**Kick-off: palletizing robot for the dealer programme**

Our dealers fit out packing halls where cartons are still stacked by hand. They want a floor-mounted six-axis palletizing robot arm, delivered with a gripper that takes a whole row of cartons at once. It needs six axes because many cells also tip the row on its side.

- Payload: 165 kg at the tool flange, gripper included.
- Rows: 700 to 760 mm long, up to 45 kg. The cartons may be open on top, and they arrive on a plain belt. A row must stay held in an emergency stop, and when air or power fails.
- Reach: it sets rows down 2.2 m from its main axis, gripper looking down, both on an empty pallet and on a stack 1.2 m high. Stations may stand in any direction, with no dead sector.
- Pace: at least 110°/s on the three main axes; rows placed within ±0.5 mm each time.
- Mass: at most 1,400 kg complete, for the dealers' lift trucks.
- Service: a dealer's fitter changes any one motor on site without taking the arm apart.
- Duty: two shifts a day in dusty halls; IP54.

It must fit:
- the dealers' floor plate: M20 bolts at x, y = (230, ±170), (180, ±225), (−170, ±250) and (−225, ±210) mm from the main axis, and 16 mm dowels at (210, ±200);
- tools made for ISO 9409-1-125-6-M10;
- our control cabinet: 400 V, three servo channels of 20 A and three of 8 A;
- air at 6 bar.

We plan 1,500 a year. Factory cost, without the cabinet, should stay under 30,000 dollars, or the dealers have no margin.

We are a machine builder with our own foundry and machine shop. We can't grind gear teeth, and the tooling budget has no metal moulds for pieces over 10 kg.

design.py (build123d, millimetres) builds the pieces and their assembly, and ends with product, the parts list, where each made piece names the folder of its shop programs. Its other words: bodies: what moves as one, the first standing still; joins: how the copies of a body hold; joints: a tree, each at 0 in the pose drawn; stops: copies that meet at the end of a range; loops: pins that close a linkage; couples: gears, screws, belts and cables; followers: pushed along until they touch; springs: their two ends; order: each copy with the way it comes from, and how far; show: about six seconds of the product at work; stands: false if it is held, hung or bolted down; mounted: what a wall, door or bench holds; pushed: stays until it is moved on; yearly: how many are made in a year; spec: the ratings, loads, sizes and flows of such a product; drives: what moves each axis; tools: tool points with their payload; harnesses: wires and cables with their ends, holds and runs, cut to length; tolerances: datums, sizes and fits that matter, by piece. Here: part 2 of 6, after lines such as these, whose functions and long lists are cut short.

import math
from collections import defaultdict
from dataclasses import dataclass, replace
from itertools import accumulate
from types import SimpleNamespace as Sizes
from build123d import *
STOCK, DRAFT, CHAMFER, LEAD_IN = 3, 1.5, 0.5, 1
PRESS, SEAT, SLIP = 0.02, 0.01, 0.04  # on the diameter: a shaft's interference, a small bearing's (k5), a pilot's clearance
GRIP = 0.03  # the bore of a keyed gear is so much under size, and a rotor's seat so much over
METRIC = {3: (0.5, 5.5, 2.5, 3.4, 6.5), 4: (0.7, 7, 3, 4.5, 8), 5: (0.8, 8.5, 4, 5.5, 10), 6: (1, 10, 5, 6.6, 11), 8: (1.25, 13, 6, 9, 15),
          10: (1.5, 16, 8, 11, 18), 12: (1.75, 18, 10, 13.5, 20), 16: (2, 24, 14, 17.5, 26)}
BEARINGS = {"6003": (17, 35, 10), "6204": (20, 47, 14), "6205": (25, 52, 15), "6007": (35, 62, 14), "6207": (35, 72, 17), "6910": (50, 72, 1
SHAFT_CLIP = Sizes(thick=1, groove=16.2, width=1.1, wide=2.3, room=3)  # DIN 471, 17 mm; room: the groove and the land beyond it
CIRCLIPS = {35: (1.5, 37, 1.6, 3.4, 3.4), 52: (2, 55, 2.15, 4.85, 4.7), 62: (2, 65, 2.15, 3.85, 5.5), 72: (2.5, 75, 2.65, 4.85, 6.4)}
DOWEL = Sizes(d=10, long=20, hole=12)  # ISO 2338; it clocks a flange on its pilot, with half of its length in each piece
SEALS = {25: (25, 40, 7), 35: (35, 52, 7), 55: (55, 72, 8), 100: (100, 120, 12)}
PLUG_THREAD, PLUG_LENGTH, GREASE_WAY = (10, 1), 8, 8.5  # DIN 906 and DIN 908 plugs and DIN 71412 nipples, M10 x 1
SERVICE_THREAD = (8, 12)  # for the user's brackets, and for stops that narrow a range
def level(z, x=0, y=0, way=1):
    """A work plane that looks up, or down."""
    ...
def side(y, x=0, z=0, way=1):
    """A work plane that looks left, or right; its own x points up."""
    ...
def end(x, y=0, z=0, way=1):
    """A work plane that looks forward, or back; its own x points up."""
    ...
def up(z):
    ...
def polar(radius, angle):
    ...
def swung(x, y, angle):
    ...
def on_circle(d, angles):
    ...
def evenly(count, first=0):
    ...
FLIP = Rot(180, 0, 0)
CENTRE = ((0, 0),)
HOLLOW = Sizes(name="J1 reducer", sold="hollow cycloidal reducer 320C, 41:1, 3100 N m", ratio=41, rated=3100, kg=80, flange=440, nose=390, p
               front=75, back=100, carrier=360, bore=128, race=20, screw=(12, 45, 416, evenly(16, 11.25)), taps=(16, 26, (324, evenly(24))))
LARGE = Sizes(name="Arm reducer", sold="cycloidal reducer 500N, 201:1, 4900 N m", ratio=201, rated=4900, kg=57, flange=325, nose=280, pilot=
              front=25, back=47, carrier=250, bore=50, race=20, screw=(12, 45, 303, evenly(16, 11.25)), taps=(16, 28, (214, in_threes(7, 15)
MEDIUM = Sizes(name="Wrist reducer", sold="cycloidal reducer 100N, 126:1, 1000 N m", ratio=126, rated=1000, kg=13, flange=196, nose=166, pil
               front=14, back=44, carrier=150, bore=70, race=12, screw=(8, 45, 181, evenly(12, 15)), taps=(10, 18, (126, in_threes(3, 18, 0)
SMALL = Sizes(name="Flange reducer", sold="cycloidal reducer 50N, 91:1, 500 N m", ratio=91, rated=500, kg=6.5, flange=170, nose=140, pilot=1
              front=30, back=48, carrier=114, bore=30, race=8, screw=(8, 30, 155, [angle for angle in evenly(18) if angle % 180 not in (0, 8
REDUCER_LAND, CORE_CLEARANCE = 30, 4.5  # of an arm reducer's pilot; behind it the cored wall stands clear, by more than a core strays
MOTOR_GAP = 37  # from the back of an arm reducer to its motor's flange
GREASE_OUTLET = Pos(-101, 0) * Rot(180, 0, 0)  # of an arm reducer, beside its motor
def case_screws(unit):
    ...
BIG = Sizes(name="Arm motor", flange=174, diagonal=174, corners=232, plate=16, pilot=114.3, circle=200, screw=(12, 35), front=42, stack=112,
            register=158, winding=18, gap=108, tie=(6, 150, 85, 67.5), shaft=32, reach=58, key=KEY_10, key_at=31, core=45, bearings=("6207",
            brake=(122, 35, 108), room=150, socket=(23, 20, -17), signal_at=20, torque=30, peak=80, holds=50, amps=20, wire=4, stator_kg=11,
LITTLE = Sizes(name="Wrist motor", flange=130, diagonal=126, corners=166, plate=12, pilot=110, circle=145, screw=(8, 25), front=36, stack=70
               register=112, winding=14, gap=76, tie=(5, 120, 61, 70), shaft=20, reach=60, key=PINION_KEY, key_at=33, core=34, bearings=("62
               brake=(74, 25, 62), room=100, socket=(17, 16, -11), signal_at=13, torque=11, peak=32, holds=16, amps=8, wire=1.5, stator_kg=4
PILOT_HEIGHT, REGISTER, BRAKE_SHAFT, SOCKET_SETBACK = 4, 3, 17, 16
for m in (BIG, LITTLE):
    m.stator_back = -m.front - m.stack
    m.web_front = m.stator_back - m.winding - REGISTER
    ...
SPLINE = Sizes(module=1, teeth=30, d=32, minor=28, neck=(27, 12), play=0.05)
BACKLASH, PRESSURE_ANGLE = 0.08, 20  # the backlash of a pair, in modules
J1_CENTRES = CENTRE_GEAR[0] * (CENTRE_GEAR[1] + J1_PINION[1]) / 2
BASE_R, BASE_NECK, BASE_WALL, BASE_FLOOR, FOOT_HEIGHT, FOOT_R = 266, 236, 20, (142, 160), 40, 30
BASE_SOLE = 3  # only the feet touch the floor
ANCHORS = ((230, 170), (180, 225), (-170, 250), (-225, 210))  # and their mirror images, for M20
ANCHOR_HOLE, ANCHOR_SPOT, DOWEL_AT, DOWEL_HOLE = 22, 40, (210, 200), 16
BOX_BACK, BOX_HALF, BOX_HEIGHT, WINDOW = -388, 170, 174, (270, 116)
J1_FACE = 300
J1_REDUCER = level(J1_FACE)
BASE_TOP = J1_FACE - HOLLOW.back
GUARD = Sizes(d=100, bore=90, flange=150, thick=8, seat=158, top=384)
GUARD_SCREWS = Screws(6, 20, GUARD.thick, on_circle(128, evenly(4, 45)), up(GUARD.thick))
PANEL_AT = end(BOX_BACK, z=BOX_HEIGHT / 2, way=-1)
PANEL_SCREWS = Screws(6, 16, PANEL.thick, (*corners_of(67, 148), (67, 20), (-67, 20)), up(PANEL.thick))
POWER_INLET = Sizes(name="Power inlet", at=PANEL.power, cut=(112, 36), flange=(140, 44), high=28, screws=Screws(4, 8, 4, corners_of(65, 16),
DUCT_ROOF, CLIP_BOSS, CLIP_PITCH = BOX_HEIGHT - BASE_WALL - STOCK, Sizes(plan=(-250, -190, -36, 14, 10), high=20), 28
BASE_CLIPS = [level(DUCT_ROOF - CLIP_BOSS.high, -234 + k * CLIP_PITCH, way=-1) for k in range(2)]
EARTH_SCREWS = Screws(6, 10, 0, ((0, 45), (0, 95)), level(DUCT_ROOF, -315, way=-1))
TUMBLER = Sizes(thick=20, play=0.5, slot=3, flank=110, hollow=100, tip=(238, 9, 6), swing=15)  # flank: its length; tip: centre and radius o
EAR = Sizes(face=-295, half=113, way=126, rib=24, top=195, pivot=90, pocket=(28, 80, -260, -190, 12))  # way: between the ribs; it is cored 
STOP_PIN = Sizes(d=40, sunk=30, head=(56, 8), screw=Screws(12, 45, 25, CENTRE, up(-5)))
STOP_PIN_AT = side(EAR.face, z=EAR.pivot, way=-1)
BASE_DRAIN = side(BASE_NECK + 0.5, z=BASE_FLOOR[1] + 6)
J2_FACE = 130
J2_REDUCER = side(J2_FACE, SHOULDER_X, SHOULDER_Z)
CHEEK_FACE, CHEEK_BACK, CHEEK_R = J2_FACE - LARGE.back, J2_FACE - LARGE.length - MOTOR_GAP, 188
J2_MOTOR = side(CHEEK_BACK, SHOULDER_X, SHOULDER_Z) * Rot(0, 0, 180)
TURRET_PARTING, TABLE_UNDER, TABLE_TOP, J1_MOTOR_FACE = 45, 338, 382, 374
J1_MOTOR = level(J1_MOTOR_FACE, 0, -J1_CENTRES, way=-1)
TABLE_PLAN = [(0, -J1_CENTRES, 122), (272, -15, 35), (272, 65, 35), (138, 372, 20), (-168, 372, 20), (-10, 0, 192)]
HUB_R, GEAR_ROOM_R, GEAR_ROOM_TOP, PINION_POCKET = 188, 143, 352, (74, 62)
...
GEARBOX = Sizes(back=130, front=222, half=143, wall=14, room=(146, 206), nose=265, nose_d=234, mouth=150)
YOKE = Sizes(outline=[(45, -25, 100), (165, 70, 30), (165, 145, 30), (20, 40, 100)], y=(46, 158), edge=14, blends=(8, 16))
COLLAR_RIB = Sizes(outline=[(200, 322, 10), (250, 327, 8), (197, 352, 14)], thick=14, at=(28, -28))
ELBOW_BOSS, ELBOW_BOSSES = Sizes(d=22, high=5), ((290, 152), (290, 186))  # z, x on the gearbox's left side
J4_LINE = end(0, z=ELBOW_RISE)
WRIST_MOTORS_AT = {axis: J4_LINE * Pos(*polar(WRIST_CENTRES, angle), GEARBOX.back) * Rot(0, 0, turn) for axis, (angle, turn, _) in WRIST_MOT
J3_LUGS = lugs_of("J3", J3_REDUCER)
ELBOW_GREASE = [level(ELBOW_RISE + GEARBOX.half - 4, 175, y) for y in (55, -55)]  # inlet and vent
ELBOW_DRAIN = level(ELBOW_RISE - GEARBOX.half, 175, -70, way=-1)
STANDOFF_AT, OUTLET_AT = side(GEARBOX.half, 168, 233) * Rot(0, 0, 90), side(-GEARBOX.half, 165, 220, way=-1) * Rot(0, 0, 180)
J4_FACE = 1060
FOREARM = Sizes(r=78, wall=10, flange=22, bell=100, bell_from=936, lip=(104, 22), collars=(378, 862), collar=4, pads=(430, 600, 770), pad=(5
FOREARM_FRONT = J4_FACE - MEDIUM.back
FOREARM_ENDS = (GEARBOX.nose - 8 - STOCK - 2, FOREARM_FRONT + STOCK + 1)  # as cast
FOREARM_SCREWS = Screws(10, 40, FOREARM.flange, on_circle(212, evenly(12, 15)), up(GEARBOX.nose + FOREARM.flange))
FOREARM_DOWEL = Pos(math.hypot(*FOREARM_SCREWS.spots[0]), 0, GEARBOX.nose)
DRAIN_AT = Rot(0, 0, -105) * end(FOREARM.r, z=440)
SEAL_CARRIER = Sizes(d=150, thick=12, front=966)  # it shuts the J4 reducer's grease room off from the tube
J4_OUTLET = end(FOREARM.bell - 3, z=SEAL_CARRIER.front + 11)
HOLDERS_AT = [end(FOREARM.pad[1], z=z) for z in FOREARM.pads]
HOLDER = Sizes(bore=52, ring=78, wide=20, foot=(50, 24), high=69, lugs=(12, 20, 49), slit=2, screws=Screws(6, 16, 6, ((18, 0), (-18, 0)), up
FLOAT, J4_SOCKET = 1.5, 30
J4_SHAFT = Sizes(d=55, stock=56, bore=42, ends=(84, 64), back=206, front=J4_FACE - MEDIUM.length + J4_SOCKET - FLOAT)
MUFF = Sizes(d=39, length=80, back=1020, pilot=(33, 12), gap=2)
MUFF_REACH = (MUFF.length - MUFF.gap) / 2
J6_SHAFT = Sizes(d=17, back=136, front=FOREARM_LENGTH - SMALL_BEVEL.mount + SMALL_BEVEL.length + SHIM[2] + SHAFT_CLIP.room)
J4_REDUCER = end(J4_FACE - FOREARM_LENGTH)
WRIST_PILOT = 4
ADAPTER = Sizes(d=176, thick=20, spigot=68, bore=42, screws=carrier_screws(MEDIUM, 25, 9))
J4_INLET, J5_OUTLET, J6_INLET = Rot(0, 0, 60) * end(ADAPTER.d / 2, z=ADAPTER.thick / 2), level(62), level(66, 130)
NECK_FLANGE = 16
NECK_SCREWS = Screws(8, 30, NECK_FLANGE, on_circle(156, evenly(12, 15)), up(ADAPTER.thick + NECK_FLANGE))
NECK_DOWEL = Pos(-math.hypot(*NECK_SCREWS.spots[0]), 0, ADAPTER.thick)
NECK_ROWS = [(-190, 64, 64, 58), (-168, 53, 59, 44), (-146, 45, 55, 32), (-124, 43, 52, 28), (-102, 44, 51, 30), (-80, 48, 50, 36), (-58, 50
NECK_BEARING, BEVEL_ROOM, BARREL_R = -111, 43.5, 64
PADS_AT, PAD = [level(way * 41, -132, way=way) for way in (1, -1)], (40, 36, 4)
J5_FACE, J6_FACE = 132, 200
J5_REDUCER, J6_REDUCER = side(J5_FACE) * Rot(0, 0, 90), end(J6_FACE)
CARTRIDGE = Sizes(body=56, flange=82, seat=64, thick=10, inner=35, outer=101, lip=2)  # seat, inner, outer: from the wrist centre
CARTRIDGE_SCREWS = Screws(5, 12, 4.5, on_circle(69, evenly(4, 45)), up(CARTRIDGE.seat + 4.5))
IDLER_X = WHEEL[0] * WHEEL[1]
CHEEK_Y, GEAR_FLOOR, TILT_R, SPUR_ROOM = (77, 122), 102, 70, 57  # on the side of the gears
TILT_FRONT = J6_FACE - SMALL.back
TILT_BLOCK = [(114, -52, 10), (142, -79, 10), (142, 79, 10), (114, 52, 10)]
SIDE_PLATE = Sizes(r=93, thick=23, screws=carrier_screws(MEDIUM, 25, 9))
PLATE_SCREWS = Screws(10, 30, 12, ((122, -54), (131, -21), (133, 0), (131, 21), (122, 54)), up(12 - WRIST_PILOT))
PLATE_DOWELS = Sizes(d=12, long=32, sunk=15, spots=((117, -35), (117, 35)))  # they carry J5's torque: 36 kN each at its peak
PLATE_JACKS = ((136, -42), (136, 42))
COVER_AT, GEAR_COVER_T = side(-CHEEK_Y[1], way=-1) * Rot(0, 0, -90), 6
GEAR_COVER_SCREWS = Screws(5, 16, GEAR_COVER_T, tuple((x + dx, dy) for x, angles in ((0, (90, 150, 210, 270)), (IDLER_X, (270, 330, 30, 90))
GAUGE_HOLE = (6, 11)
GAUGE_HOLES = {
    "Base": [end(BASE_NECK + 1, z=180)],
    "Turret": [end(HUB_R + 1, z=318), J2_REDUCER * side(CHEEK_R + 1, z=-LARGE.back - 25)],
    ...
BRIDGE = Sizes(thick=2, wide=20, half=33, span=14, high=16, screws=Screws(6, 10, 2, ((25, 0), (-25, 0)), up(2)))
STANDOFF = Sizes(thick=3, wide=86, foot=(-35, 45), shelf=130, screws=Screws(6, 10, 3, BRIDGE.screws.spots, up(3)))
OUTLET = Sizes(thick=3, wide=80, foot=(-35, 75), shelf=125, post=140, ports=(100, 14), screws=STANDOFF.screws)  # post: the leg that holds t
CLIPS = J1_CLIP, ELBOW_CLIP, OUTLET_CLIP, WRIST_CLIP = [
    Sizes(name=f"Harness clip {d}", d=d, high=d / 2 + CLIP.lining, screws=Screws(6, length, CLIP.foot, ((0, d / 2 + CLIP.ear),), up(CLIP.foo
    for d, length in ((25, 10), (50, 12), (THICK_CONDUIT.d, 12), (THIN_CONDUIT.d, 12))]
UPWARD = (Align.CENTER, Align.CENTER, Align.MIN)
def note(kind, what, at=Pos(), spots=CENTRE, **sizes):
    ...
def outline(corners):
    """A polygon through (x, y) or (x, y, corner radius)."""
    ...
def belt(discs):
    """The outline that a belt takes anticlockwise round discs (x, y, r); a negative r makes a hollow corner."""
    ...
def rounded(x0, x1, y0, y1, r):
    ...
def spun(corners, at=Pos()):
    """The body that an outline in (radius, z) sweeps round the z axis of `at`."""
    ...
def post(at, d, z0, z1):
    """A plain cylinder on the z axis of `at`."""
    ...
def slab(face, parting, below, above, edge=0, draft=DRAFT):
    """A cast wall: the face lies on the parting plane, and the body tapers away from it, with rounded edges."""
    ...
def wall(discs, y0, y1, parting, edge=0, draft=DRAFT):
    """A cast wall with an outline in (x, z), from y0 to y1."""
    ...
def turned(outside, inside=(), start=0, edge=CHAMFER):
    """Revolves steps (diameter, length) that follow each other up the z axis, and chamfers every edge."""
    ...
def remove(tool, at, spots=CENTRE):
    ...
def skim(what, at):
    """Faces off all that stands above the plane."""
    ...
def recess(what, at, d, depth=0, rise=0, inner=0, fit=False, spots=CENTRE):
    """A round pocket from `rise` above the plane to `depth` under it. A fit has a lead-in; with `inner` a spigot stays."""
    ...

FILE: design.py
def trough(what, at, length, wide, rise, stock):
    """A channel along x, open at both ends, whose floor is the plane; it is cast with `stock` on floor and flanks."""
    with Locations(at):
        Box(length, wide, rise, align=UPWARD, mode=Mode.SUBTRACT)
    note("trough", what, at, length=length, wide=wide, rise=rise, stock=stock)


def lead_in(what, at, d):
    """The chamfer of a bore that is cut from its other end."""
    remove(spun([(0, -LEAD_IN), (d / 2, -LEAD_IN), (d / 2 + LEAD_IN, 0), (0, 0)]), at)
    note("mouth", what, at, d=d, inner=0)


def drill(what, at, d, depth, spots=CENTRE, rise=0, through=True, ream=False):
    point = [] if through else [(0, -depth - d / 2 * math.tan(math.radians(20)))]
    remove(spun([(0, rise), (d / 2, rise), (d / 2, -depth), *(point or [(0, -depth)])]), at, spots)
    note("hole", what, at, spots, d=d, depth=depth, rise=rise, through=through, ream=ream)


def tap(what, at, d, depth, spots=CENTRE, pitch=0, through=False):
    pitch = pitch or METRIC[d][0]
    core, drilled = (d - pitch) / 2, depth + 2 * pitch
    pilot = [(0, -depth)] if through else [(core, -depth), (core, -drilled), (0, -drilled - core * math.tan(math.radians(20)))]
    remove(spun([(0, 0), (d / 2, 0), (d / 2, -depth), *pilot]), at, spots)
    note("tap", what, at, spots, d=d, pitch=pitch, depth=depth, through=through)


def pass_screws(what, screws, sink=0, depth=0):
    """Clearance holes, with counterbores if the heads sink."""
    *_, hole, counterbore = METRIC[screws.d]
    if sink:
        remove(post(Pos(), counterbore, 0, sink), screws.seat, screws.spots)
        note("counterbore", what, screws.seat, screws.spots, d=counterbore, rise=sink)
    drill(what, screws.seat, hole, depth or screws.grip, screws.spots)


def back_face(what, screws, outer, rise):
    """The seat of a ring of screws on the back of a flange, which a side cutter reaches from outside."""
    inner = round(2 * math.hypot(*screws.spots[0])) - METRIC[screws.d][4]
    remove(spun([(inner / 2, 0), (outer / 2 + 2, 0), (outer / 2 + 2, rise), (inner / 2, rise)]), screws.seat)
    note("back_face", what, screws.seat * FLIP, inner=inner, outer=outer, rise=rise)


def clip_groove(bore, mouth):
    """The groove of a circlip in a bore that begins at z = mouth."""
    _, d, width, land, _ = CIRCLIPS[bore]
    remove(post(Pos(), d, mouth + land, mouth + land + width), Pos())
    note("groove", "Circlip groove", bore=bore, d=d, span=(mouth + land, mouth + land + width))


def shaft_groove(z):
    """The groove of a circlip on a 17 mm shaft; it begins at z."""
    r, width = SHAFT_CLIP.groove / 2, SHAFT_CLIP.width
    remove(spun([(r, 0), (2 * r, 0), (2 * r, width), (r, width)]), up(z))


def ring_groove(d, wide, deep):
    """The groove of an O-ring in the face z = 0."""
    remove(spun([((d - wide) / 2, -deep), ((d + wide) / 2, -deep), ((d + wide) / 2, 0), ((d - wide) / 2, 0)]), Pos())
    note("ring_groove", "O-ring's groove", d=d, wide=wide, depth=deep)


def clip_depth(bore):
    return sum(CIRCLIPS[bore][2:4])


def take_screws(what, screws, through=0):
    """Tapped holes, blind or through a wall of that thickness."""
    depth = through or math.ceil(screws.length - screws.grip + 1.5 * METRIC[screws.d][0])
    tap(what, screws.seat * up(-screws.grip), screws.d, depth, screws.spots, through=bool(through))


def grease_port(at, depth, rise=6):
    recess("Spot face for a grease port", at, 22, rise=rise)
    tap("Grease port", at, PLUG_THREAD[0], depth, pitch=PLUG_THREAD[1], through=True)


def grease_way(what, at, depth):
    """A thread for a nipple or a taper plug, and the passage behind it."""
    tap(what, at, PLUG_THREAD[0], PLUG_LENGTH + 2, pitch=PLUG_THREAD[1])
    drill("Grease way", at, GREASE_WAY, depth)


def dowel_holes(at, spots=CENTRE):
    drill("Dowel holes", at, DOWEL.d, DOWEL.hole, spots, through=False, ream=True)


def gauge_holes(piece):
    for at in GAUGE_HOLES[piece]:
        drill("Gauge hole", at, *GAUGE_HOLE, through=False, ream=True)


def keyseat(key, d, z):
    """A keyseat on the +x side of a shaft."""
    width, _, length, depth, _ = key
    with BuildSketch(Plane(end(d / 2 - depth, z=z))) as seat:
        SlotOverall(length, width)
    extrude(seat.sketch, depth + 1, mode=Mode.SUBTRACT)
    note("keyseat", "Keyseat", end(d / 2, z=z), width=width, length=length, depth=depth)


def keyway(key, d, z0, z1):
    """A keyway on the +x side of a bore."""
    width, reach = key[0] + SLIP, d / 2 + key[4]
    with Locations((reach / 2, 0, z0)):
        Box(reach, width, z1 - z0, align=UPWARD, mode=Mode.SUBTRACT)
    note("keyway", "Keyway", width=width, reach=reach, z0=z0, z1=z1)


def tooth_flank(module, teeth):
    """(radius, half angle) at the root, and at the foot, middle and tip of an involute flank."""
    pitch = module * teeth / 2
    base, root, tip = pitch * math.cos(math.radians(PRESSURE_ANGLE)), pitch - 1.25 * module, pitch + module
    roll = lambda r: math.tan(math.acos(base / r)) - math.acos(base / r)
    half = lambda r: math.degrees((math.pi - BACKLASH) * module / (4 * pitch) + roll(pitch) - roll(r))
    foot = max(base, root + 0.35 * module)
    return [(root, half(foot) + math.degrees(0.2 * module / root)), *((r, half(r)) for r in (foot, (foot + tip) / 2, tip))]


def toothed(flank, teeth):
    """The outline of a gear with a tooth on +x."""
    edges = []
    for middle in evenly(teeth):
        rising, falling = ([Vector(polar(r, middle + way * half)) for r, half in flank] for way in (-1, 1))
        following = Vector(polar(flank[0][0], middle + 360 / teeth - flank[0][1]))
        edges += [Edge.make_line(*rising[:2]), Edge.make_three_point_arc(*rising[1:]), Edge.make_line(rising[3], falling[3]),
                  Edge.make_three_point_arc(*falling[:0:-1]), Edge.make_line(falling[1], falling[0]), Edge.make_line(falling[0], following)]
    return Face(Wire(edges))


def shaft_neck(what, d, z0, z1):
    remove(spun([(d / 2, z0), (d, z0), (d, z1), (d / 2, z1)]), Pos())
    note("neck", what, d=d, span=(z0, z1))


def spline_teeth(z0, z1):
    rim = Face(Wire.make_circle(SPLINE.d), [toothed(tooth_flank(SPLINE.module, SPLINE.teeth), SPLINE.teeth).outer_wire()])
    extrude(rim.moved(up(z0)), z1 - z0, dir=(0, 0, 1), mode=Mode.SUBTRACT)
    note("spline", "Spline", span=(z0, z1))


def spline_end(pilot, way):
    """The neck and the teeth that follow a muff's pilot, which ends at z = pilot."""
    d, wide = SPLINE.neck
    shaft_neck("Neck", d, *sorted((pilot, pilot + way * wide)))
    spline_teeth(*sorted((pilot + way * wide, pilot + way * (MUFF_REACH - MUFF.pilot[1]))))


def spline_bore(major, z0, z1):
    """The teeth of a hub, whose grooves reach the diameter `major`."""
    _, foot, middle, (_, tip) = tooth_flank(SPLINE.module, SPLINE.teeth)
    flank = [(r, half + math.degrees(SPLINE.play / r)) for r, half in (foot, middle, (major / 2, tip))]
    corners = [polar(r, tooth + way * half) for tooth in evenly(SPLINE.teeth) for way in (-1, 1) for r, half in flank[::-way]]
    extrude(outline(corners).moved(up(z0)), z1 - z0, dir=(0, 0, 1), mode=Mode.SUBTRACT)
    note("spline_bore", "Spline", corners=corners, span=(z0, z1))


def spur_blank(gear, hub=None, bores=(), tail=None):
    """A turned blank with its teeth from z = 0 up, a hub above them and a tail under them."""
    module, teeth, width = gear
    turned([step for step in (tail, (module * (teeth + 2), width), hub) if step], bores, -tail[1] if tail else 0)
    rim = Face(Wire.make_circle(module * teeth), [toothed(tooth_flank(module, teeth), teeth).outer_wire()])
    extrude(rim, width, dir=(0, 0, 1), mode=Mode.SUBTRACT)
    note("hob", "Teeth", module=module, teeth=teeth, width=width)


def plate(face, thick):
    """A piece cut from sheet."""
    extrude(face, thick, dir=(0, 0, 1))
    note("plate", "Blank", face=face, thick=thick)


def folded(path, thick, wide):
    """A strip bent along a middle line in (x, z), with inside radii of one thickness."""
    with BuildSketch(Plane.XZ) as section:
        with BuildLine():
            FilletPolyline(*path, radius=1.5 * thick)
        trace(line_width=thick)
    extrude(section.sketch, wide / 2, both=True)
    note("fold", "Blank", path=path, thick=thick, wide=wide)


def oblong(x, y, r=5):
    return belt(rounded(-x / 2, x / 2, -y / 2, y / 2, r))


def pierced(face, *holes):
    """A flat with holes (diameter, spots)."""
    return face.make_holes([Wire.make_circle(d / 2).moved(Pos(spot)) for d, spots in holes for spot in spots])


def clearing(screws):
    return METRIC[screws.d][3], screws.spots


def pour(outside, *rooms):
    """A casting: its outer body less the rooms that cores form."""
    blank = outside.cut(*rooms) if rooms else outside
    add(blank)
    note("casting", "Casting", outside=outside, rooms=rooms, blank=blank)


def blend(part, radius, *bodies):
    """Rounds the inside corners where the bodies meet."""
    fillet(new_edges(*bodies, combined=part.part), radius)


# ================================================================ base
def mirrored(spots):
    return tuple((x, way * y) for x, y in spots for way in (1, -1))


def base_body():
    sole = Plane.XY.offset(BASE_SOLE)
    with BuildPart() as body:
        add(spun([(0, BASE_SOLE), (BASE_R, BASE_SOLE), (BASE_R - 1, FOOT_HEIGHT - 4, 30), (BASE_NECK, BASE_TOP - 40, 60), (BASE_NECK - 2, BASE_TOP + STOCK), (0, BASE_TOP + STOCK)]))
        add(slab(belt(rounded(BOX_BACK - STOCK - 2, -120, -BOX_HALF, BOX_HALF, 16)), sole, 0, BOX_HEIGHT - BASE_SOLE, 8, 1))
        for first, second in (ANCHORS[:2], ANCHORS[2:]):
            root = [(0.72 * (a + b) / 2) for a, b in zip(first, second)]
            plan = belt([(*first, FOOT_R), (*second, FOOT_R), (*root, 2.6 * FOOT_R)])
            for foot in (slab(plan, sole, 0, FOOT_HEIGHT - BASE_SOLE, 5), slab(plan, sole, BASE_SOLE + STOCK, 0, draft=5)):
                add([foot, foot.mirror(Plane.XZ)])
        inner, front, floor = EAR.way / 2 - 2 * STOCK, EAR.face - EAR.rib - STOCK, EAR.face - 2 * STOCK
        rib = [(inner - 6, floor - 6, -6), (inner + 10, front + 10, 10), (EAR.half - 12, front + 12, 12), (EAR.half - 12, -180, 12)]
        add(slab(belt([(-x, y, r) for x, y, r in rib[::-1]] + rib), sole, 0, EAR.top - BASE_SOLE, 4, 1))
    return body.part


def make_base():
    under, floor = BASE_FLOOR
    room = spun([(0, -STOCK), (BASE_R - BASE_WALL, -STOCK), (BASE_R - BASE_WALL - 2, 30, 20), (BASE_NECK - BASE_WALL, under, 20), (GUARD.bore / 2 - STOCK, under),
                 (GUARD.bore / 2 - STOCK, floor), (HOLLOW.pilot / 2 - STOCK, floor, 8), (HOLLOW.pilot / 2 - STOCK, BASE_TOP + STOCK), (0, BASE_TOP + STOCK)])
    duct = slab(belt(rounded(BOX_BACK + BASE_WALL, -150, BASE_WALL - BOX_HALF, BOX_HALF - BASE_WALL, 12)), Plane.XY.offset(-STOCK), 0, DUCT_ROOF + STOCK, 8)
    boss = slab(belt(rounded(*CLIP_BOSS.plan)), Plane.XY.offset(DUCT_ROOF), CLIP_BOSS.high, 0, 3, 2 * DRAFT)
    window = Solid.extrude(PANEL_AT * up(-2 * BASE_WALL) * oblong(*WINDOW[::-1], 12), (-3 * BASE_WALL, 0, 0))
    pocket = slab(belt(rounded(*EAR.pocket)), Plane.XY.offset(-STOCK), 0, under - 4, 8)
    with BuildPart() as part:
        pour(base_body(), room - boss, duct - boss, window, pocket, pocket.mirror(Plane.YZ))
        skim("Sole", level(0, way=-1))
        drill("Anchor holes", level(0, way=-1), ANCHOR_HOLE, FOOT_HEIGHT, mirrored(ANCHORS))
        drill("Dowel holes", level(0, way=-1), DOWEL_HOLE, FOOT_HEIGHT, mirrored([DOWEL_AT]), ream=True)
        skim("Reducer's seat", level(BASE_TOP))
        recess("Reducer's pilot", level(BASE_TOP), HOLLOW.pilot, BASE_TOP - floor - 9, fit=True)
        take_screws("Reducer's screws", case_screws(HOLLOW).on(J1_REDUCER))
        recess("Guard tube's seat", level(floor), GUARD.flange, floor - GUARD.seat, fit=True)
        recess("Cable way", level(GUARD.seat), GUARD.bore, GUARD.seat - under)
        take_screws("Guard tube's screws", GUARD_SCREWS.on(level(GUARD.seat)), GUARD.seat - under)
        recess("Anchor spot faces", level(FOOT_HEIGHT), ANCHOR_SPOT, 2, 1, spots=mirrored(ANCHORS))
        skim("Panel's seat", PANEL_AT)
        take_screws("Panel's screws", PANEL_SCREWS.on(PANEL_AT))
        drill("Room for the inlet's screws", PANEL_AT * Pos(POWER_INLET.at), 6.8, 4, POWER_INLET.screws.spots, through=False)
        for clip in BASE_CLIPS:
            take_screws("Clip's screw", J1_CLIP.screws.on(clip))
        take_screws("Earth screws", EARTH_SCREWS)
        trough("Tumbler's way", side(EAR.face, z=EAR.top / 2, way=-1), EAR.top + 2, EAR.way, EAR.rib + STOCK, 2 * STOCK)
        recess("Stop pin's bore", STOP_PIN_AT, STOP_PIN.d, STOP_PIN.sunk, fit=True)
        take_screws("Stop pin's screw", STOP_PIN.screw.on(STOP_PIN_AT))
        grease_way("Grease drain", BASE_DRAIN, BASE_NECK - HOLLOW.pilot / 2 + 12)
        gauge_holes("Base")
    return part.part


def make_tumbler():
    """The pivot is the origin, and x points to the tip."""
    t, hole = TUMBLER, STOP_PIN.d + TUMBLER.play
    tongue = [(*swung(t.flank, EAR.way / 2 + t.hollow, -t.swing), -t.hollow), t.tip]
    with BuildSketch() as flat:
        add(belt([(0, 0, (EAR.way - t.play) / 2), *((x, -y, r) for x, y, r in tongue), *tongue[::-1]]))
        SlotOverall(hole + t.slot, hole, rotation=90, mode=Mode.SUBTRACT)
    with BuildPart() as part:
        plate(flat.face(), TUMBLER.thick)
    return part.part


def make_stop_pin():
    """z = 0 lies on the base's ear; the pin bottoms in its bore, and leaves the tumbler free."""
    pin, (*_, hole, counterbore) = STOP_PIN, METRIC[STOP_PIN.screw.d]
    shank = pin.sunk + TUMBLER.thick + 2 * TUMBLER.play
    with BuildPart() as part:
        turned([(pin.d - SLIP, shank), pin.head], [(hole, pin.screw.grip), (counterbore, shank + pin.head[1] - pin.screw.grip)], -pin.sunk)
    return part.part


# ================================================================ turret
def stop_lug(seat, way):
    """A piece of a ring round the reducer: square to the stop on one flank, and sloping away on the other."""
    flank = DOG.wide / 2 + STOP.long
    ring = spun([(LUG.root - 10, -LUG.deep), (LUG.root, -LUG.deep), (LUG.outer, -18, 20), (LUG.outer - 1, LUG.high, 4), (LUG.inner + 1, LUG.high, 4), (LUG.inner, 0), (LUG.root - 10, 0)])
    plan = outline([(x, way * y) for x, y in ((90, flank), (LUG.outer, flank), (LUG.outer, flank + 30), (90, LUG.back))][::way])
    return (ring & Solid.extrude(plan.moved(up(-LUG.deep)), (0, 0, LUG.deep + LUG.high))).solid().moved(seat)


def turret_body():
    with BuildPart() as table:
        extrude(belt(TABLE_PLAN).moved(up(J1_FACE)), TABLE_TOP, dir=(0, 0, 1))
        add(wall(rounded(-260, 360, TABLE_UNDER, TABLE_TOP, 15), -300, 400, TURRET_PARTING, draft=1), mode=Mode.INTERSECT)
    with BuildPart() as far_wall:
        add(wall(FAR_WALL, *FAR_EAR, TURRET_PARTING, 8))
        extrude(Plane.XZ * belt(CABLE_ARCH), -2 * FAR_EAR[1], mode=Mode.SUBTRACT)
        add(post(side(0, *SLING_HOLE[:2]), 2 * SLING_HOLE[2], 0, 2 * FAR_EAR[1]), mode=Mode.SUBTRACT)
    with BuildPart() as body:
        add([table.part, far_wall.part, wall(CHEEK, CHEEK_BACK - STOCK, CHEEK_FACE + STOCK, TURRET_PARTING, 10), wall(NEAR_WALL, *NEAR_EAR, sum(NEAR_EAR) / 2, 8)])
        add(slab(belt([(0, 0, HUB_R), (0, -J1_CENTRES, 56)]), Plane.XY.offset(TABLE_UNDER + 12), TABLE_UNDER + 12 - J1_FACE + PILOT_DEPTH, 0, 4))
        add(slab(belt(rounded(*J1_DOG)), Plane.XY.offset(TABLE_UNDER + 12), TABLE_UNDER + 11 - J1_FACE + PILOT_DEPTH, 0, 3))
        add([stop_lug(*lug) for lug in J2_LUGS])
    return body.part


def reducer_room(unit, reducer, motor_face):
    """The cored room of an arm reducer and its motor's pilot."""
    r, relief, hole, floor, land = unit.pilot / 2 - STOCK, unit.pilot / 2 + CORE_CLEARANCE, BIG.pilot / 2 - STOCK, -unit.length - 8, -unit.back - REDUCER_LAND
    return spun([(0, motor_face - 10), (hole, motor_face - 10), (hole, floor), (relief, floor, 7), (relief, land - 2), (r, land + 2), (r, 10 - unit.back), (0, 10 - unit.back)], reducer)


def seat_arm_drive(reducer, motor, lugs, threads):
    """The motor's pilot is cut through the reducer's, in the same set-up, so that the two run in line."""
    seat, wall_t = reducer * up(-LARGE.back), MOTOR_GAP - 8
    recess("Reducer's seat", seat, LARGE.flange + 5, rise=STOCK + 1)
    recess("Reducer's pilot", seat, LARGE.pilot, REDUCER_LAND + 2 * STOCK, fit=True)
    take_screws("Reducer's screws", case_screws(LARGE).on(reducer))
    recess("Motor's pilot", motor * up(wall_t), BIG.pilot, wall_t + 1, fit=True)
    recess("Motor's seat", motor * FLIP, BIG.corners + 4, rise=STOCK + 1)
    lead_in("Motor's pilot", motor * FLIP, BIG.pilot)
    take_screws("Motor's screws", BIG.mount.on(motor), wall_t)
    tap("Grease outlet", motor * GREASE_OUTLET, PLUG_THREAD[0], wall_t, pitch=PLUG_THREAD[1], through=True)
    for stop in stops_on(lugs):
        take_screws("Stop's screw", STOP.screw.on(stop))
    tap("Threads for further stops", seat * up(STOCK), *SERVICE_THREAD, on_circle(RANGE_CIRCLE, threads))


def seat_motor(m, motor, depth, rise=STOCK + 1):
    recess("Motor's seat", motor * FLIP, m.corners + 4, rise=rise)
    recess("Motor's pilot", motor * FLIP, m.pilot, depth, fit=True)


def seat_pin(pin, at, depth, rise=PIN_SINK + 1):
    recess("Pin's head", at, pin.head + 1, rise=rise)
    recess("Pin's bore", at, pin.d, depth, fit=True)
    take_screws("Pin's screws", pin.screws.on(at))


def make_turret():
    sole = level(J1_FACE - PILOT_DEPTH, way=-1)
    shaft, seal, seal_width = SEALS[GUARD.d]
    gear_room = spun([(0, J1_FACE - 20), (GEAR_ROOM_R, J1_FACE - 20), (GEAR_ROOM_R, GEAR_ROOM_TOP, 4), (shaft / 2 - 1, GEAR_ROOM_TOP), (shaft / 2 - 1, TABLE_TOP + 5), (0, TABLE_TOP + 5)])
    pocket = wall(CHEEK_POCKET, CHEEK_BACK - 10, CHEEK_FACE - 28, CHEEK_BACK - 10, 6)
    pinion_room = post(J1_MOTOR, PINION_POCKET[0] - 2 * STOCK, -20, PINION_POCKET[1] - STOCK)
    with BuildPart() as part:
        pour(turret_body(), gear_room, pinion_room, reducer_room(LARGE, J2_REDUCER, CHEEK_BACK - J2_FACE), pocket)
        recess("Carrier's pilot", sole, HOLLOW.carrier, PILOT_DEPTH, fit=True)
        recess("Seal's seat", level(GEAR_ROOM_TOP, way=-1), seal, seal_width + 2, fit=True)
        recess("Guard tube's way", level(GEAR_ROOM_TOP + seal_width + 2, way=-1), shaft + 4, TABLE_TOP - GEAR_ROOM_TOP - seal_width)
        seat_motor(BIG, J1_MOTOR, PILOT_HEIGHT + 2, TABLE_TOP - J1_MOTOR_FACE)
        recess("Pinion's pocket", J1_MOTOR * FLIP, *PINION_POCKET)
        for spots, into_gear_room in ((BIG.mount.spots[:2], True), (BIG.mount.spots[2:], False)):
            tap("Motor's screws", J1_MOTOR * FLIP, BIG.mount.d, J1_MOTOR_FACE - GEAR_ROOM_TOP, spots, through=into_gear_room)
        pass_screws("Carrier's screws", TURRET_SCREWS.on(J1_REDUCER), TABLE_TOP - J1_FACE - TURRET_SCREWS.grip)
        for port in TURRET_GREASE:
            grease_port(port, port.position.Z - GEAR_ROOM_TOP)
        seat_arm_drive(J2_REDUCER, J2_MOTOR, J2_LUGS, range(-45, 91, 15))
        for trunnion in TRUNNIONS:
            seat_pin(TRUNNION_PIN, trunnion, NEAR_EAR[1] - NEAR_EAR[0] - PIN_SINK)
        for bridge in TURRET_BRIDGES:
            if bridge.position.Z < TABLE_TOP:
                recess("Seats of a cable bridge", bridge, BRIDGE.wide + 10, rise=5, spots=BRIDGE.screws.spots)
            take_screws("Cable bridge's screws", BRIDGE.screws.on(bridge))
        for clip in TURRET_CLIPS:
            take_screws("Clip's screw", J1_CLIP.screws.on(clip))
        tap("Service threads", side(NEAR_EAR[1]), *SERVICE_THREAD, [(z, x) for x, z in WALL_THREADS])
        gauge_holes("Turret")
    return part.part


# ================================================================ lower arm
def arm_section(z, rear, front, inner, flat_rear, flat_front, wall=0):
    """Across the arm, a closed box: flanks that lean in from the parting, sloping shoulders and a flat outer face; with `wall`, the room inside."""
    lean = lambda y: abs(y - ARM_PARTING) * math.tan(math.radians(2 * DRAFT))
    shoulder, low, r = ARM_OUT - SHOULDER_DROP, 8 + wall, 22
    discs = [(rear + low + lean(inner), inner + low, low), (front - low - lean(inner), inner + low, low), (front - r, ARM_PARTING, r), (front - r - lean(shoulder), shoulder - r / 2, r),
             (flat_front, ARM_OUT - r, r), (flat_rear, ARM_OUT - r, r), (rear + r + lean(shoulder), shoulder - r / 2, r), (rear + r, ARM_PARTING, r)]
    return belt([(x, y, radius - wall) for k, (x, y, radius) in enumerate(discs) if not (wall and k in (2, 7))]).moved(up(z))


def channel(wall=0):
    top = ARM_OUT + 30
    sections = [outline([(x - CHANNEL_HALF + 4 - wall, floor - wall, 16 + wall), (x + CHANNEL_HALF - 4 + wall, floor - wall, 16 + wall), (x + CHANNEL_HALF + 4 + wall, top),
                         (x - CHANNEL_HALF - 4 - wall, top)]).moved(up(z)) for z, x, floor in CHANNEL_ROWS]
    return Solid.make_loft([section.outer_wire() for section in sections])

def arm_body():
    with BuildPart() as body:
        loft([arm_section(*row) for row in ARM_ROWS])
        for boss in (ARM_FOOT, ARM_HEAD):
            parting, slope = ARM_PARTING - boss.at.position.Y, math.tan(math.radians(DRAFT))
            add(spun([(0, -PILOT_DEPTH), (BOSS_R - slope * parting, -PILOT_DEPTH, 6), (BOSS_R, parting), (BOSS_R - slope * (boss.rim - parting), boss.rim, 9), (0, boss.rim)], boss.at))
        for y0, y1 in CLEVIS:
            add(wall([(-PIN_RADIUS, 0, CLEVIS_R), (-50, 0, 104)], y0, y1, (y0 + y1) / 2, 6))
        add(post(side(0, -PIN_RADIUS), ROD_END.head + 10, CLEVIS[0][1], CLEVIS[1][0]), mode=Mode.SUBTRACT)
        add([slab(belt(rounded(*DOG.reach, -DOG.wide / 2, DOG.wide / 2, 6)), Plane.XY.offset(12), 12 + LARGE.back - DOG.gap, 0, 3, 1).moved(dog) for dog in DOGS])
        add([spun([(0, -26), (SERVICE_BOSS / 2 + 2, -26), (SERVICE_BOSS / 2, 0, 2), (0, 0)], side(ARM_OUT) * Pos(spot)) for spot in SERVICE_BOSSES])
        add(channel(), mode=Mode.SUBTRACT)
    return body.part


def arm_rooms():
    with BuildPart() as back:
        loft([arm_section(*row, ARM_WALL) for row in ARM_ROWS])
        add(channel(ARM_WALL), mode=Mode.SUBTRACT)
        bays = [wall(rounded(-300, 300, low + ARM_WALL / 2, high - ARM_WALL / 2, 20), 100, ARM_OUT, 100) for low, high in zip(ARM_RIBS, ARM_RIBS[1:])]
        add(Compound(bays), mode=Mode.INTERSECT)
        add([spun([(0, -40), (BOSS_R - 14, -40), (BOSS_R - 8, boss.rim + 20), (0, boss.rim + 20)], boss.at) for boss in (ARM_FOOT, ARM_HEAD)], mode=Mode.SUBTRACT)
        add([slab(belt(rounded(100, DOG.reach[1] + 10, -DOG.rib / 2, DOG.rib / 2, 8)), Plane.XY.offset(-10), 0, 180, draft=1).moved(dog) for dog in DOGS], mode=Mode.SUBTRACT)
        add([spun([(0, 0), (CORE_WINDOW / 2, 0), (CORE_WINDOW / 2 + 3, 110), (0, 110)], window) for window in CORE_WINDOWS])
    rooms = back.part.solids()
    for boss in (ARM_FOOT, ARM_HEAD):
        floor, roof, over = boss.floor + STOCK, boss.dome - 18, ARM_OUT + 25 - boss.at.position.Y
        rooms.append(spun([(0, boss.dome), (DOME_R - 3, boss.dome, 8), (DOME_R, floor), (DISH_FLOOR_R, floor), (DISH_R, boss.rim), (DISH_R + 2, over), (0, over)], boss.at))
        rooms.append(spun([(0, -15), (DOME_R - 4, -15), (DOME_R - 12, roof, 12), (0, roof)], boss.at))
    return rooms


def make_lower_arm():
    with BuildPart() as part:
        pour(arm_body(), *arm_rooms())
        for boss in (ARM_FOOT, ARM_HEAD):
            recess("Carrier's pilot", boss.at * up(-PILOT_DEPTH) * FLIP, LARGE.carrier, PILOT_DEPTH, fit=True)
            recess("Seat of the carrier's screws", boss.at * up(boss.floor), 2 * DISH_FLOOR_R - 6, rise=STOCK + 1, inner=2 * DOME_R + 6)
            pass_screws("Carrier's screws", boss.screws.on(boss.at))
            grease_port(boss.at * Pos(BOSS_PLUG, 0, boss.dome - 1), 17, 2)
        seat_pin(ROD_PIN, ROD_PIN_AT, CLEVIS[1][1] - CLEVIS[1][0] - PIN_SINK, 3 * PIN_SINK)
        recess("Pin's bore", side(CLEVIS[0][0], -PIN_RADIUS, way=-1), ROD_PIN.d, CLEVIS[0][1] - CLEVIS[0][0], fit=True)
        take_screws("Lid's screws", LID_SCREWS.on(LID_AT))
        for strap in STRAPS_AT:
            take_screws("Strap's screws", STRAP_SCREWS.on(strap))
        tap("Service threads", side(ARM_OUT), *SERVICE_THREAD, SERVICE_BOSSES)
        gauge_holes("Lower arm")
    return part.part


# ================================================================ balancer
def make_balancer_shell():
    front, (bead, wide, high) = SHELL.front + STOCK, SHELL.bead
    with BuildPart() as body:
        add(spun([(0, SHELL.back - 4), (SHELL.r, SHELL.back + 8, 26), (SHELL.r, front - 60, 40), (SHELL.rim, front - 42, 20), (SHELL.rim, front - 1), (SHELL.bore - STOCK, front + 0.5), (0, front + 0.5)]))
        add(spun([(SHELL.r - 1, -wide / 2 - 2 * high), (SHELL.r + high, -wide / 2, 4), (SHELL.r + high, wide / 2, 4), (SHELL.r - 1, wide / 2 + 2 * high)], up(bead)))
        for way in (1, -1):
            add(spun([(0, 100), (SHELL.boss_d / 2 + 14, 100), (SHELL.boss_d / 2, SHELL.boss, 4), (0, SHELL.boss)], side(0, way=way)))
        add(spun([(0, -14), (LIFTING_BOSS.d / 2 + 4, -14), (LIFTING_BOSS.d / 2, -1, 3), (0, 0)], LIFTING_BOSS.at))
    room = spun([(0, SHELL.floor), (SHELL.bore, SHELL.floor, 6), (SHELL.bore, front - 30), (SHELL.bore - STOCK, front - 20), (SHELL.bore - STOCK, front + 1), (0, front + 1)])
    with BuildPart() as part:
        pour(body.part, room)
        skim("Cover's seat", level(SHELL.front))
        recess("Cover's pilot", level(SHELL.front), 2 * SHELL.bore, 30, fit=True)
        take_screws("Cover's screws", COVER_SCREWS)
        recess("Guide's seat", level(SHELL.floor), GUIDE_D, SHELL.floor - GUIDE_BACK, fit=True)
        skim("Flat on the back", level(SHELL.back, way=-1))
        pass_screws("Guide's screw", GUIDE_SCREW, GUIDE_SCREW.seat.position.Z - SHELL.back)
        drill("Vents", level(SHELL.back + 2, way=-1), 6.6, SHELL.floor - SHELL.back - 2, SHELL_VENTS)
        tap("Jacking threads", level(SHELL.back + 2, way=-1), JACK_SCREW, SHELL.floor - SHELL.back - 2, SHELL_VENTS[::4], through=True)
        for way in (1, -1):
            recess("Trunnion bush's seat", side(way * SHELL.boss, way=way), TRUNNION_BUSH[1], TRUNNION_BUSH[2], fit=True)
        tap("Thread for an eyebolt", LIFTING_BOSS.at, *LIFTING_BOSS.thread)
    return part.part


# ================================================================ elbow housing and forearm
def elbow_body():
    half, nose = GEARBOX.half, GEARBOX.nose_d / 2
    back, face = DRUM_BACK - STOCK, DRUM_FACE + STOCK
    collar = spun([(0, GEARBOX.front - 30), (nose + 2, GEARBOX.front - 30), (nose, GEARBOX.nose + STOCK), (0, GEARBOX.nose + STOCK)], J4_LINE)
    drum = spun([(0, back), (BIG.corners / 2 + 14, back, 10), (DRUM_WAIST, back + 30, 20), (DRUM_WAIST, face - 46, 8), (DRUM_R, face - 38, 6), (DRUM_R - 1, face, 4), (0, face)], side(0))
    with BuildPart() as box:
        extrude(J4_LINE * up(GEARBOX.back - STOCK) * oblong(2 * half, 2 * half, 46), GEARBOX.front - GEARBOX.back + STOCK, dir=(1, 0, 0))
        fillet(box.edges().group_by(Axis.X)[-1], 22)
        fillet(box.edges().group_by(Axis.X)[0], 6)
    with BuildPart() as gearbox:
        add([box.part, collar])
        blend(gearbox, 12, box.part, collar)
    with BuildPart() as yoke:
        extrude(Plane.XZ.offset(-YOKE.y[0]) * belt(YOKE.outline), YOKE.y[1] - YOKE.y[0], dir=(0, 1, 0))
        fillet(yoke.edges().filter_by(Plane.XZ), YOKE.edge)
    with BuildPart() as root:
        add([drum, yoke.part])
        blend(root, YOKE.blends[0], drum, yoke.part)
    with BuildPart() as body:
        add([root.part, gearbox.part])
        blend(body, YOKE.blends[1], root.part, gearbox.part)
        add([stop_lug(*lug) for lug in J3_LUGS])
        add([wall(COLLAR_RIB.outline, y - COLLAR_RIB.thick / 2, y + COLLAR_RIB.thick / 2, y, 4) for y in COLLAR_RIB.at])
        add([spun([(0, -1), (ELBOW_BOSS.d / 2 + 2, -1), (ELBOW_BOSS.d / 2, ELBOW_BOSS.high, 1.5), (0, ELBOW_BOSS.high)], side(half) * Pos(spot)) for spot in ELBOW_BOSSES])
    return body.part


def make_elbow_housing():
    inside, (floor, roof) = 2 * (GEARBOX.half - GEARBOX.wall), GEARBOX.room
    with BuildPart() as gear_room:
        extrude(J4_LINE * up(floor) * oblong(inside, inside, 40), roof - floor, dir=(1, 0, 0))
        fillet(gear_room.edges().group_by(Axis.X)[-1], 10)
        add(post(J4_LINE, GEARBOX.mouth - 2 * STOCK, roof - 1, GEARBOX.nose + 10))
        add([post(motor, LITTLE.pilot - 2 * STOCK, -10, floor - GEARBOX.back + 1) for motor in WRIST_MOTORS_AT.values()])
    with BuildPart() as part:
        pour(elbow_body(), gear_room.part, reducer_room(LARGE, J3_REDUCER, DRUM_BACK - J3_FACE))
        seat_arm_drive(J3_REDUCER, J3_MOTOR, J3_LUGS, range(105, 316, 15))
        for motor in WRIST_MOTORS_AT.values():
            seat_motor(LITTLE, motor, floor - GEARBOX.back)
            tap("Motor's screws", motor * FLIP, LITTLE.mount.d, floor - GEARBOX.back + 3, LITTLE.mount.spots)
        skim("Forearm's seat", J4_LINE * up(GEARBOX.nose))
        recess("Forearm's pilot", J4_LINE * up(GEARBOX.nose), GEARBOX.mouth, 12, fit=True)
        take_screws("Forearm's screws", FOREARM_SCREWS.on(J4_LINE))
        dowel_holes(J4_LINE * FOREARM_DOWEL)
        recess("J6 shaft's bearing", J4_LINE * up(floor), BEARINGS["6003"][1], floor - J6_SHAFT.back + FLOAT, fit=True)
        for port in ELBOW_GREASE:
            grease_port(port, GEARBOX.wall - 4)
        tap("Grease drain", ELBOW_DRAIN, PLUG_THREAD[0], GEARBOX.wall, pitch=PLUG_THREAD[1], through=True)
        take_screws("Harness bracket's screws", STANDOFF.screws.on(STANDOFF_AT))
        take_screws("Outlet bracket's screws", OUTLET.screws.on(OUTLET_AT))
        tap("Service threads", side(GEARBOX.half + ELBOW_BOSS.high), *SERVICE_THREAD, ELBOW_BOSSES)
        gauge_holes("Elbow housing")
    return part.part


def make_forearm():
    """Along z, measured from J3; x points up."""
    r, bore, root, front = FOREARM.r, FOREARM.r - FOREARM.wall, GEARBOX.nose, FOREARM_ENDS[1]
    back, flange = FOREARM_ENDS[0], root + FOREARM.flange + STOCK
    (_, bearing, width), (_, seal, seal_width) = BEARINGS["6011"], SEALS[J4_SHAFT.d]
    collar, (tube_from, tube_to), (lip, lip_wide) = r + FOREARM.collar, FOREARM.collars, FOREARM.lip
    hub, mouth = J4_SHAFT.stock / 2 + CORE_CLEARANCE, MEDIUM.pilot / 2 - STOCK
    with BuildPart() as body:
        add(spun([(0, back), (bearing / 2 - STOCK, back), (GEARBOX.mouth / 2 + STOCK, back + 3.5), (GEARBOX.mouth / 2 + STOCK, root - STOCK - 2), (GEARBOX.nose_d / 2, root - STOCK + 1.5), (GEARBOX.nose_d / 2, flange - 1, 2),
                  (r + 14, flange + 1, 5), (collar, flange + 34, 90), (collar, tube_from, 4), (r, tube_from + 7, 4), (r, tube_to - 7, 4), (collar, tube_to, 4), (collar, FOREARM.bell_from, 50),
                  (FOREARM.bell, FOREARM.bell_from + 28, 16), (FOREARM.bell, FOREARM_FRONT - lip_wide - 4, 3), (lip, FOREARM_FRONT - lip_wide, 3), (lip, front - 2), (mouth, front), (0, front)], Rot(0, 0, 180)))
        tube = body.part
        pads = [spun([(0, -19), (FOREARM.pad[0] / 2 + 4, -19), (FOREARM.pad[0] / 2, 1, 1.5), (0, STOCK)], holder * Rot(0, 0, 90)) for holder in HOLDERS_AT]
        add(pads)
        blend(body, 4, tube, *pads)
    room = spun([(0, back), (bearing / 2 - STOCK, back), (bearing / 2 - STOCK, root + 4), (hub, root + 5), (hub, flange + 9, 2), (bore, flange + 16, 12),
                 (bore, SEAL_CARRIER.front + 2, 2), (mouth, SEAL_CARRIER.front + 5, 2), (mouth, front), (0, front)])
    rear = level(root - 8, way=-1)
    with BuildPart() as part:
        pour(body.part, room)
        skim("End of the spigot", rear)
        recess("Spigot and flange", rear, GEARBOX.nose_d + 12, 8, inner=GEARBOX.mouth - SLIP, fit=True)
        recess("J4 shaft's bearing", rear, bearing, width + FLOAT, fit=True)
        recess("Seal's seat", rear * up(-width - FLOAT), seal, seal_width + 2, fit=True)
        drill("Root screws", level(root, way=-1), METRIC[FOREARM_SCREWS.d][3], FOREARM.flange + STOCK + 1, FOREARM_SCREWS.spots)
        dowel_holes(FOREARM_DOWEL * FLIP)
        back_face("Seat of the root screws", FOREARM_SCREWS, GEARBOX.nose_d, 2 * STOCK)
        skim("Reducer's seat", level(FOREARM_FRONT))
        recess("Reducer's pilot", level(FOREARM_FRONT), MEDIUM.pilot, FOREARM_FRONT - SEAL_CARRIER.front, fit=True)
        recess("Seal carrier's seat", level(SEAL_CARRIER.front), SEAL_CARRIER.d, SEAL_CARRIER.thick, fit=True)
        grease_port(J4_OUTLET, J4_OUTLET.position.X - MEDIUM.pilot / 2 + 1, 4)
        tap("Drain", DRAIN_AT, PLUG_THREAD[0], FOREARM.wall + 1, pitch=PLUG_THREAD[1], through=True)
        gauge_holes("Forearm")
        take_screws("Reducer's screws", case_screws(MEDIUM).on(level(J4_FACE)))
        for holder in HOLDERS_AT:
            recess("Conduit holder's pad", holder, FOREARM.pad[0] + 6, rise=STOCK)
            take_screws("Holder's screws", HOLDER.screws.on(holder))
    return part.part


def make_seal_carrier():
    _, seal, width = SEALS[J4_SHAFT.d]
    with BuildPart() as part:
        turned([(SEAL_CARRIER.d + 3 * GRIP, SEAL_CARRIER.thick)], [(J4_SHAFT.d + 5, SEAL_CARRIER.thick - width), (seal, width)])
    return part.part


# ================================================================ wrist
def oval(x, high, wide, r):
    return end(x) * oblong(2 * high, 2 * wide, r)


def make_wrist_body():
    seat, root = J5_FACE - MEDIUM.back, J4_REDUCER.position.X + ADAPTER.thick
    rim, pilot, floor = MEDIUM.flange / 2, MEDIUM.pilot / 2 - STOCK, J5_FACE - MEDIUM.length - 4
    with BuildPart() as body:
        loft([oval(*row) for row in NECK_ROWS])
        add(spun([(0, root - STOCK), (ADAPTER.d / 2, root - STOCK), (ADAPTER.d / 2, root + NECK_FLANGE + 2, 1.5), (0, root + NECK_FLANGE + 2)], end(0)))
        add(spun([(0, -CARTRIDGE.seat - STOCK), (44, -CARTRIDGE.seat - STOCK), (BARREL_R, -38, 20), (BARREL_R, 24, 24), (rim, 52, 14), (rim, seat + STOCK), (0, seat + STOCK)], side(0)))
    with BuildPart() as room:
        add(spun([(0, -CARTRIDGE.seat - STOCK), (CARTRIDGE.body / 2 - STOCK, -CARTRIDGE.seat - STOCK), (CARTRIDGE.body / 2 - STOCK, -45), (BEVEL_ROOM + 1, -45, 5), (BEVEL_ROOM + 1, 22, 20),
                  (pilot, floor, 6), (pilot, seat + STOCK), (0, seat + STOCK)], side(0)))
        neck = BEARINGS["6007"][1] / 2 - STOCK
        add(spun([(0, root - STOCK), (neck, root - STOCK), (neck, -84, 10), (BEVEL_ROOM, -56, 10), (BEVEL_ROOM, 0), (0, 0)], end(0)))
    rear = end(root, way=-1)
    with BuildPart() as part:
        pour(body.part, room.part)
        skim("Adapter's seat", rear)
        recess("Adapter's pilot", rear, ADAPTER.spigot, PILOT_DEPTH, fit=True)
        recess("J5 shaft's bearing", rear * up(-PILOT_DEPTH), BEARINGS["6007"][1], NECK_BEARING - root - PILOT_DEPTH, fit=True)
        screws = NECK_SCREWS.on(J4_REDUCER)
        drill("Neck screws", rear, METRIC[screws.d][3], NECK_FLANGE + 2, screws.spots)
        dowel_holes(J4_REDUCER * NECK_DOWEL * FLIP)
        back_face("Seat of the neck screws", screws, ADAPTER.d, STOCK + 1)
        skim("Reducer's seat", side(seat))
        recess("Reducer's pilot", side(seat), MEDIUM.pilot, MEDIUM.length - MEDIUM.back + 1, fit=True)
        take_screws("Reducer's screws", case_screws(MEDIUM).on(J5_REDUCER))
        recess("Cartridge's seat", side(-CARTRIDGE.seat, way=-1), CARTRIDGE.flange + 16, rise=STOCK)
        recess("Cartridge's bore", side(-CARTRIDGE.seat, way=-1), CARTRIDGE.body, CARTRIDGE.seat - 44, fit=True)
        take_screws("Cartridge's screws", CARTRIDGE_SCREWS.on(side(0, way=-1)))
        for pad in PADS_AT:
            recess("Stop pad's seat", pad, math.ceil(math.hypot(*PAD[:2])), rise=12)
        grease_port(J5_OUTLET, J5_OUTLET.position.Z - BEVEL_ROOM, 3)
        gauge_holes("Wrist body")
    return part.part


def make_tilt_housing():
    inner, outer = CHEEK_Y
    top, idler = J5_FACE - WRIST_PILOT, side(0, IDLER_X, way=-1)
    with BuildPart() as body:
        add(wall([(0, 0, TILT_R + 1), (IDLER_X, 0, TILT_R + 1)], -outer - STOCK, -inner, -outer + 14, 5))
        add(wall([(x + STOCK * (x > 130), z, r) for x, z, r in TILT_BLOCK], -inner - 12, top + STOCK, 0, 0, draft=0.6))
        add(spun([(0, -33), (18, -33, 14), (32.5, -10, 14), (32.5, 50), (CARTRIDGE.flange / 2 + 7, 58, 4), (CARTRIDGE.flange / 2 + 7, inner + 5), (0, inner + 5)], idler))
    with BuildPart() as room:
        add(wall([(0, 0, SPUR_ROOM + 1), (IDLER_X, 0, SPUR_ROOM + 1)], -outer - STOCK, -GEAR_FLOOR, -outer - STOCK))
        add(spun([(0, -27), (12, -27, 8), (CARTRIDGE.body / 2 - STOCK, -8, 8), (CARTRIDGE.body / 2 - STOCK, GEAR_FLOOR + 1), (0, GEAR_FLOOR + 1)], idler))
        add(post(end(0), CARTRIDGE.body - 2 * STOCK, IDLER_X, TILT_FRONT + 10))
    front = end(TILT_FRONT)
    with BuildPart() as part:
        pour(body.part, room.part)
        skim("Cover's seat", COVER_AT)
        take_screws("Cover's screws", GEAR_COVER_SCREWS.on(COVER_AT))
        recess("Trunnion's seal and bearing", side(-GEAR_FLOOR, way=-1), BEARINGS["6910"][1], GEAR_FLOOR - inner - STOCK, fit=True)
        recess("Trunnion's way", side(-inner - STOCK, way=-1), BEARINGS["6910"][1] - 6, STOCK)
        recess("Cartridge's pocket", idler * up(CARTRIDGE.seat), CARTRIDGE.flange + 2, rise=GEAR_FLOOR - CARTRIDGE.seat)
        recess("Cartridge's bore", idler * up(CARTRIDGE.seat), CARTRIDGE.body, CARTRIDGE.seat - 12, fit=True)
        take_screws("Cartridge's screws", CARTRIDGE_SCREWS.on(idler))
        skim("Side plate's seat", side(top))
        take_screws("Side plate's screws", PLATE_SCREWS.on(J5_REDUCER))
        drill("Dowel holes", J5_REDUCER * up(-WRIST_PILOT), PLATE_DOWELS.d, PLATE_DOWELS.sunk + 2, PLATE_DOWELS.spots, through=False, ream=True)
        recess("Reducer's seat", front, SMALL.flange + 4, rise=30)
        recess("Reducer's pilot", front, SMALL.pilot, SMALL.length - SMALL.back + 1, fit=True)
        recess("Bevel's way", end(J6_FACE - SMALL.length - 1), CARTRIDGE.body + 2, 24)
        take_screws("Reducer's screws", case_screws(SMALL).on(J6_REDUCER))
        grease_port(J6_INLET, J6_INLET.position.Z - CARTRIDGE.body / 2 + STOCK + 1, 24)
        gauge_holes("Tilt housing")
    return part.part


def make_side_plate():
    """z = 0 lies on the J5 carrier; x points to the flange."""
    r, corner = SIDE_PLATE.r, 12
    discs = [(0, 0, r), (TILT_FRONT - corner, corner - r + 3, corner), (TILT_FRONT - corner, r - 3 - corner, corner)]
    top, sole = SIDE_PLATE.thick - WRIST_PILOT, Plane.XY.offset(-WRIST_PILOT)
    with BuildPart() as body:
        add(slab(belt(discs), sole, 0, SIDE_PLATE.thick, 7, 3))
        add(slab(belt(rounded(TILT_BLOCK[0][0] - 12, TILT_FRONT - 2, 6 - r, r - 6, 10)), sole, STOCK, 0, draft=5))
    with BuildPart() as part:
        pour(body.part)
        skim("Joint face", level(-WRIST_PILOT, way=-1))
        recess("Carrier's pilot", level(-WRIST_PILOT, way=-1), MEDIUM.carrier, WRIST_PILOT, fit=True)
        pass_screws("Carrier's screws", SIDE_PLATE.screws, top - SIDE_PLATE.screws.grip)
        pass_screws("Housing's screws", PLATE_SCREWS, top - PLATE_SCREWS.seat.position.Z)
        drill("Dowel holes", level(top), PLATE_DOWELS.d, SIDE_PLATE.thick, PLATE_DOWELS.spots, ream=True)
        tap("Jacking threads", level(top), JACK_SCREW, SIDE_PLATE.thick, PLATE_JACKS, through=True)
        grease_port(level(top - 2), top - 2, 2)
        gauge_holes("Side plate")
    return part.part


# ================================================================ servo motors
def octagon(m, inset=0, r=4):
    flat = m.flange / 2 - r
    along = (m.diagonal / 2 - r) * math.sqrt(2) - flat
    return [(*swung(flat, y, turn), r - inset) for turn in evenly(4) for y in (-along, along)]


def seat_stator(m, at, boss=0):
    recess("Stator's register", at, m.register, REGISTER + 1, inner=boss, fit=not boss)
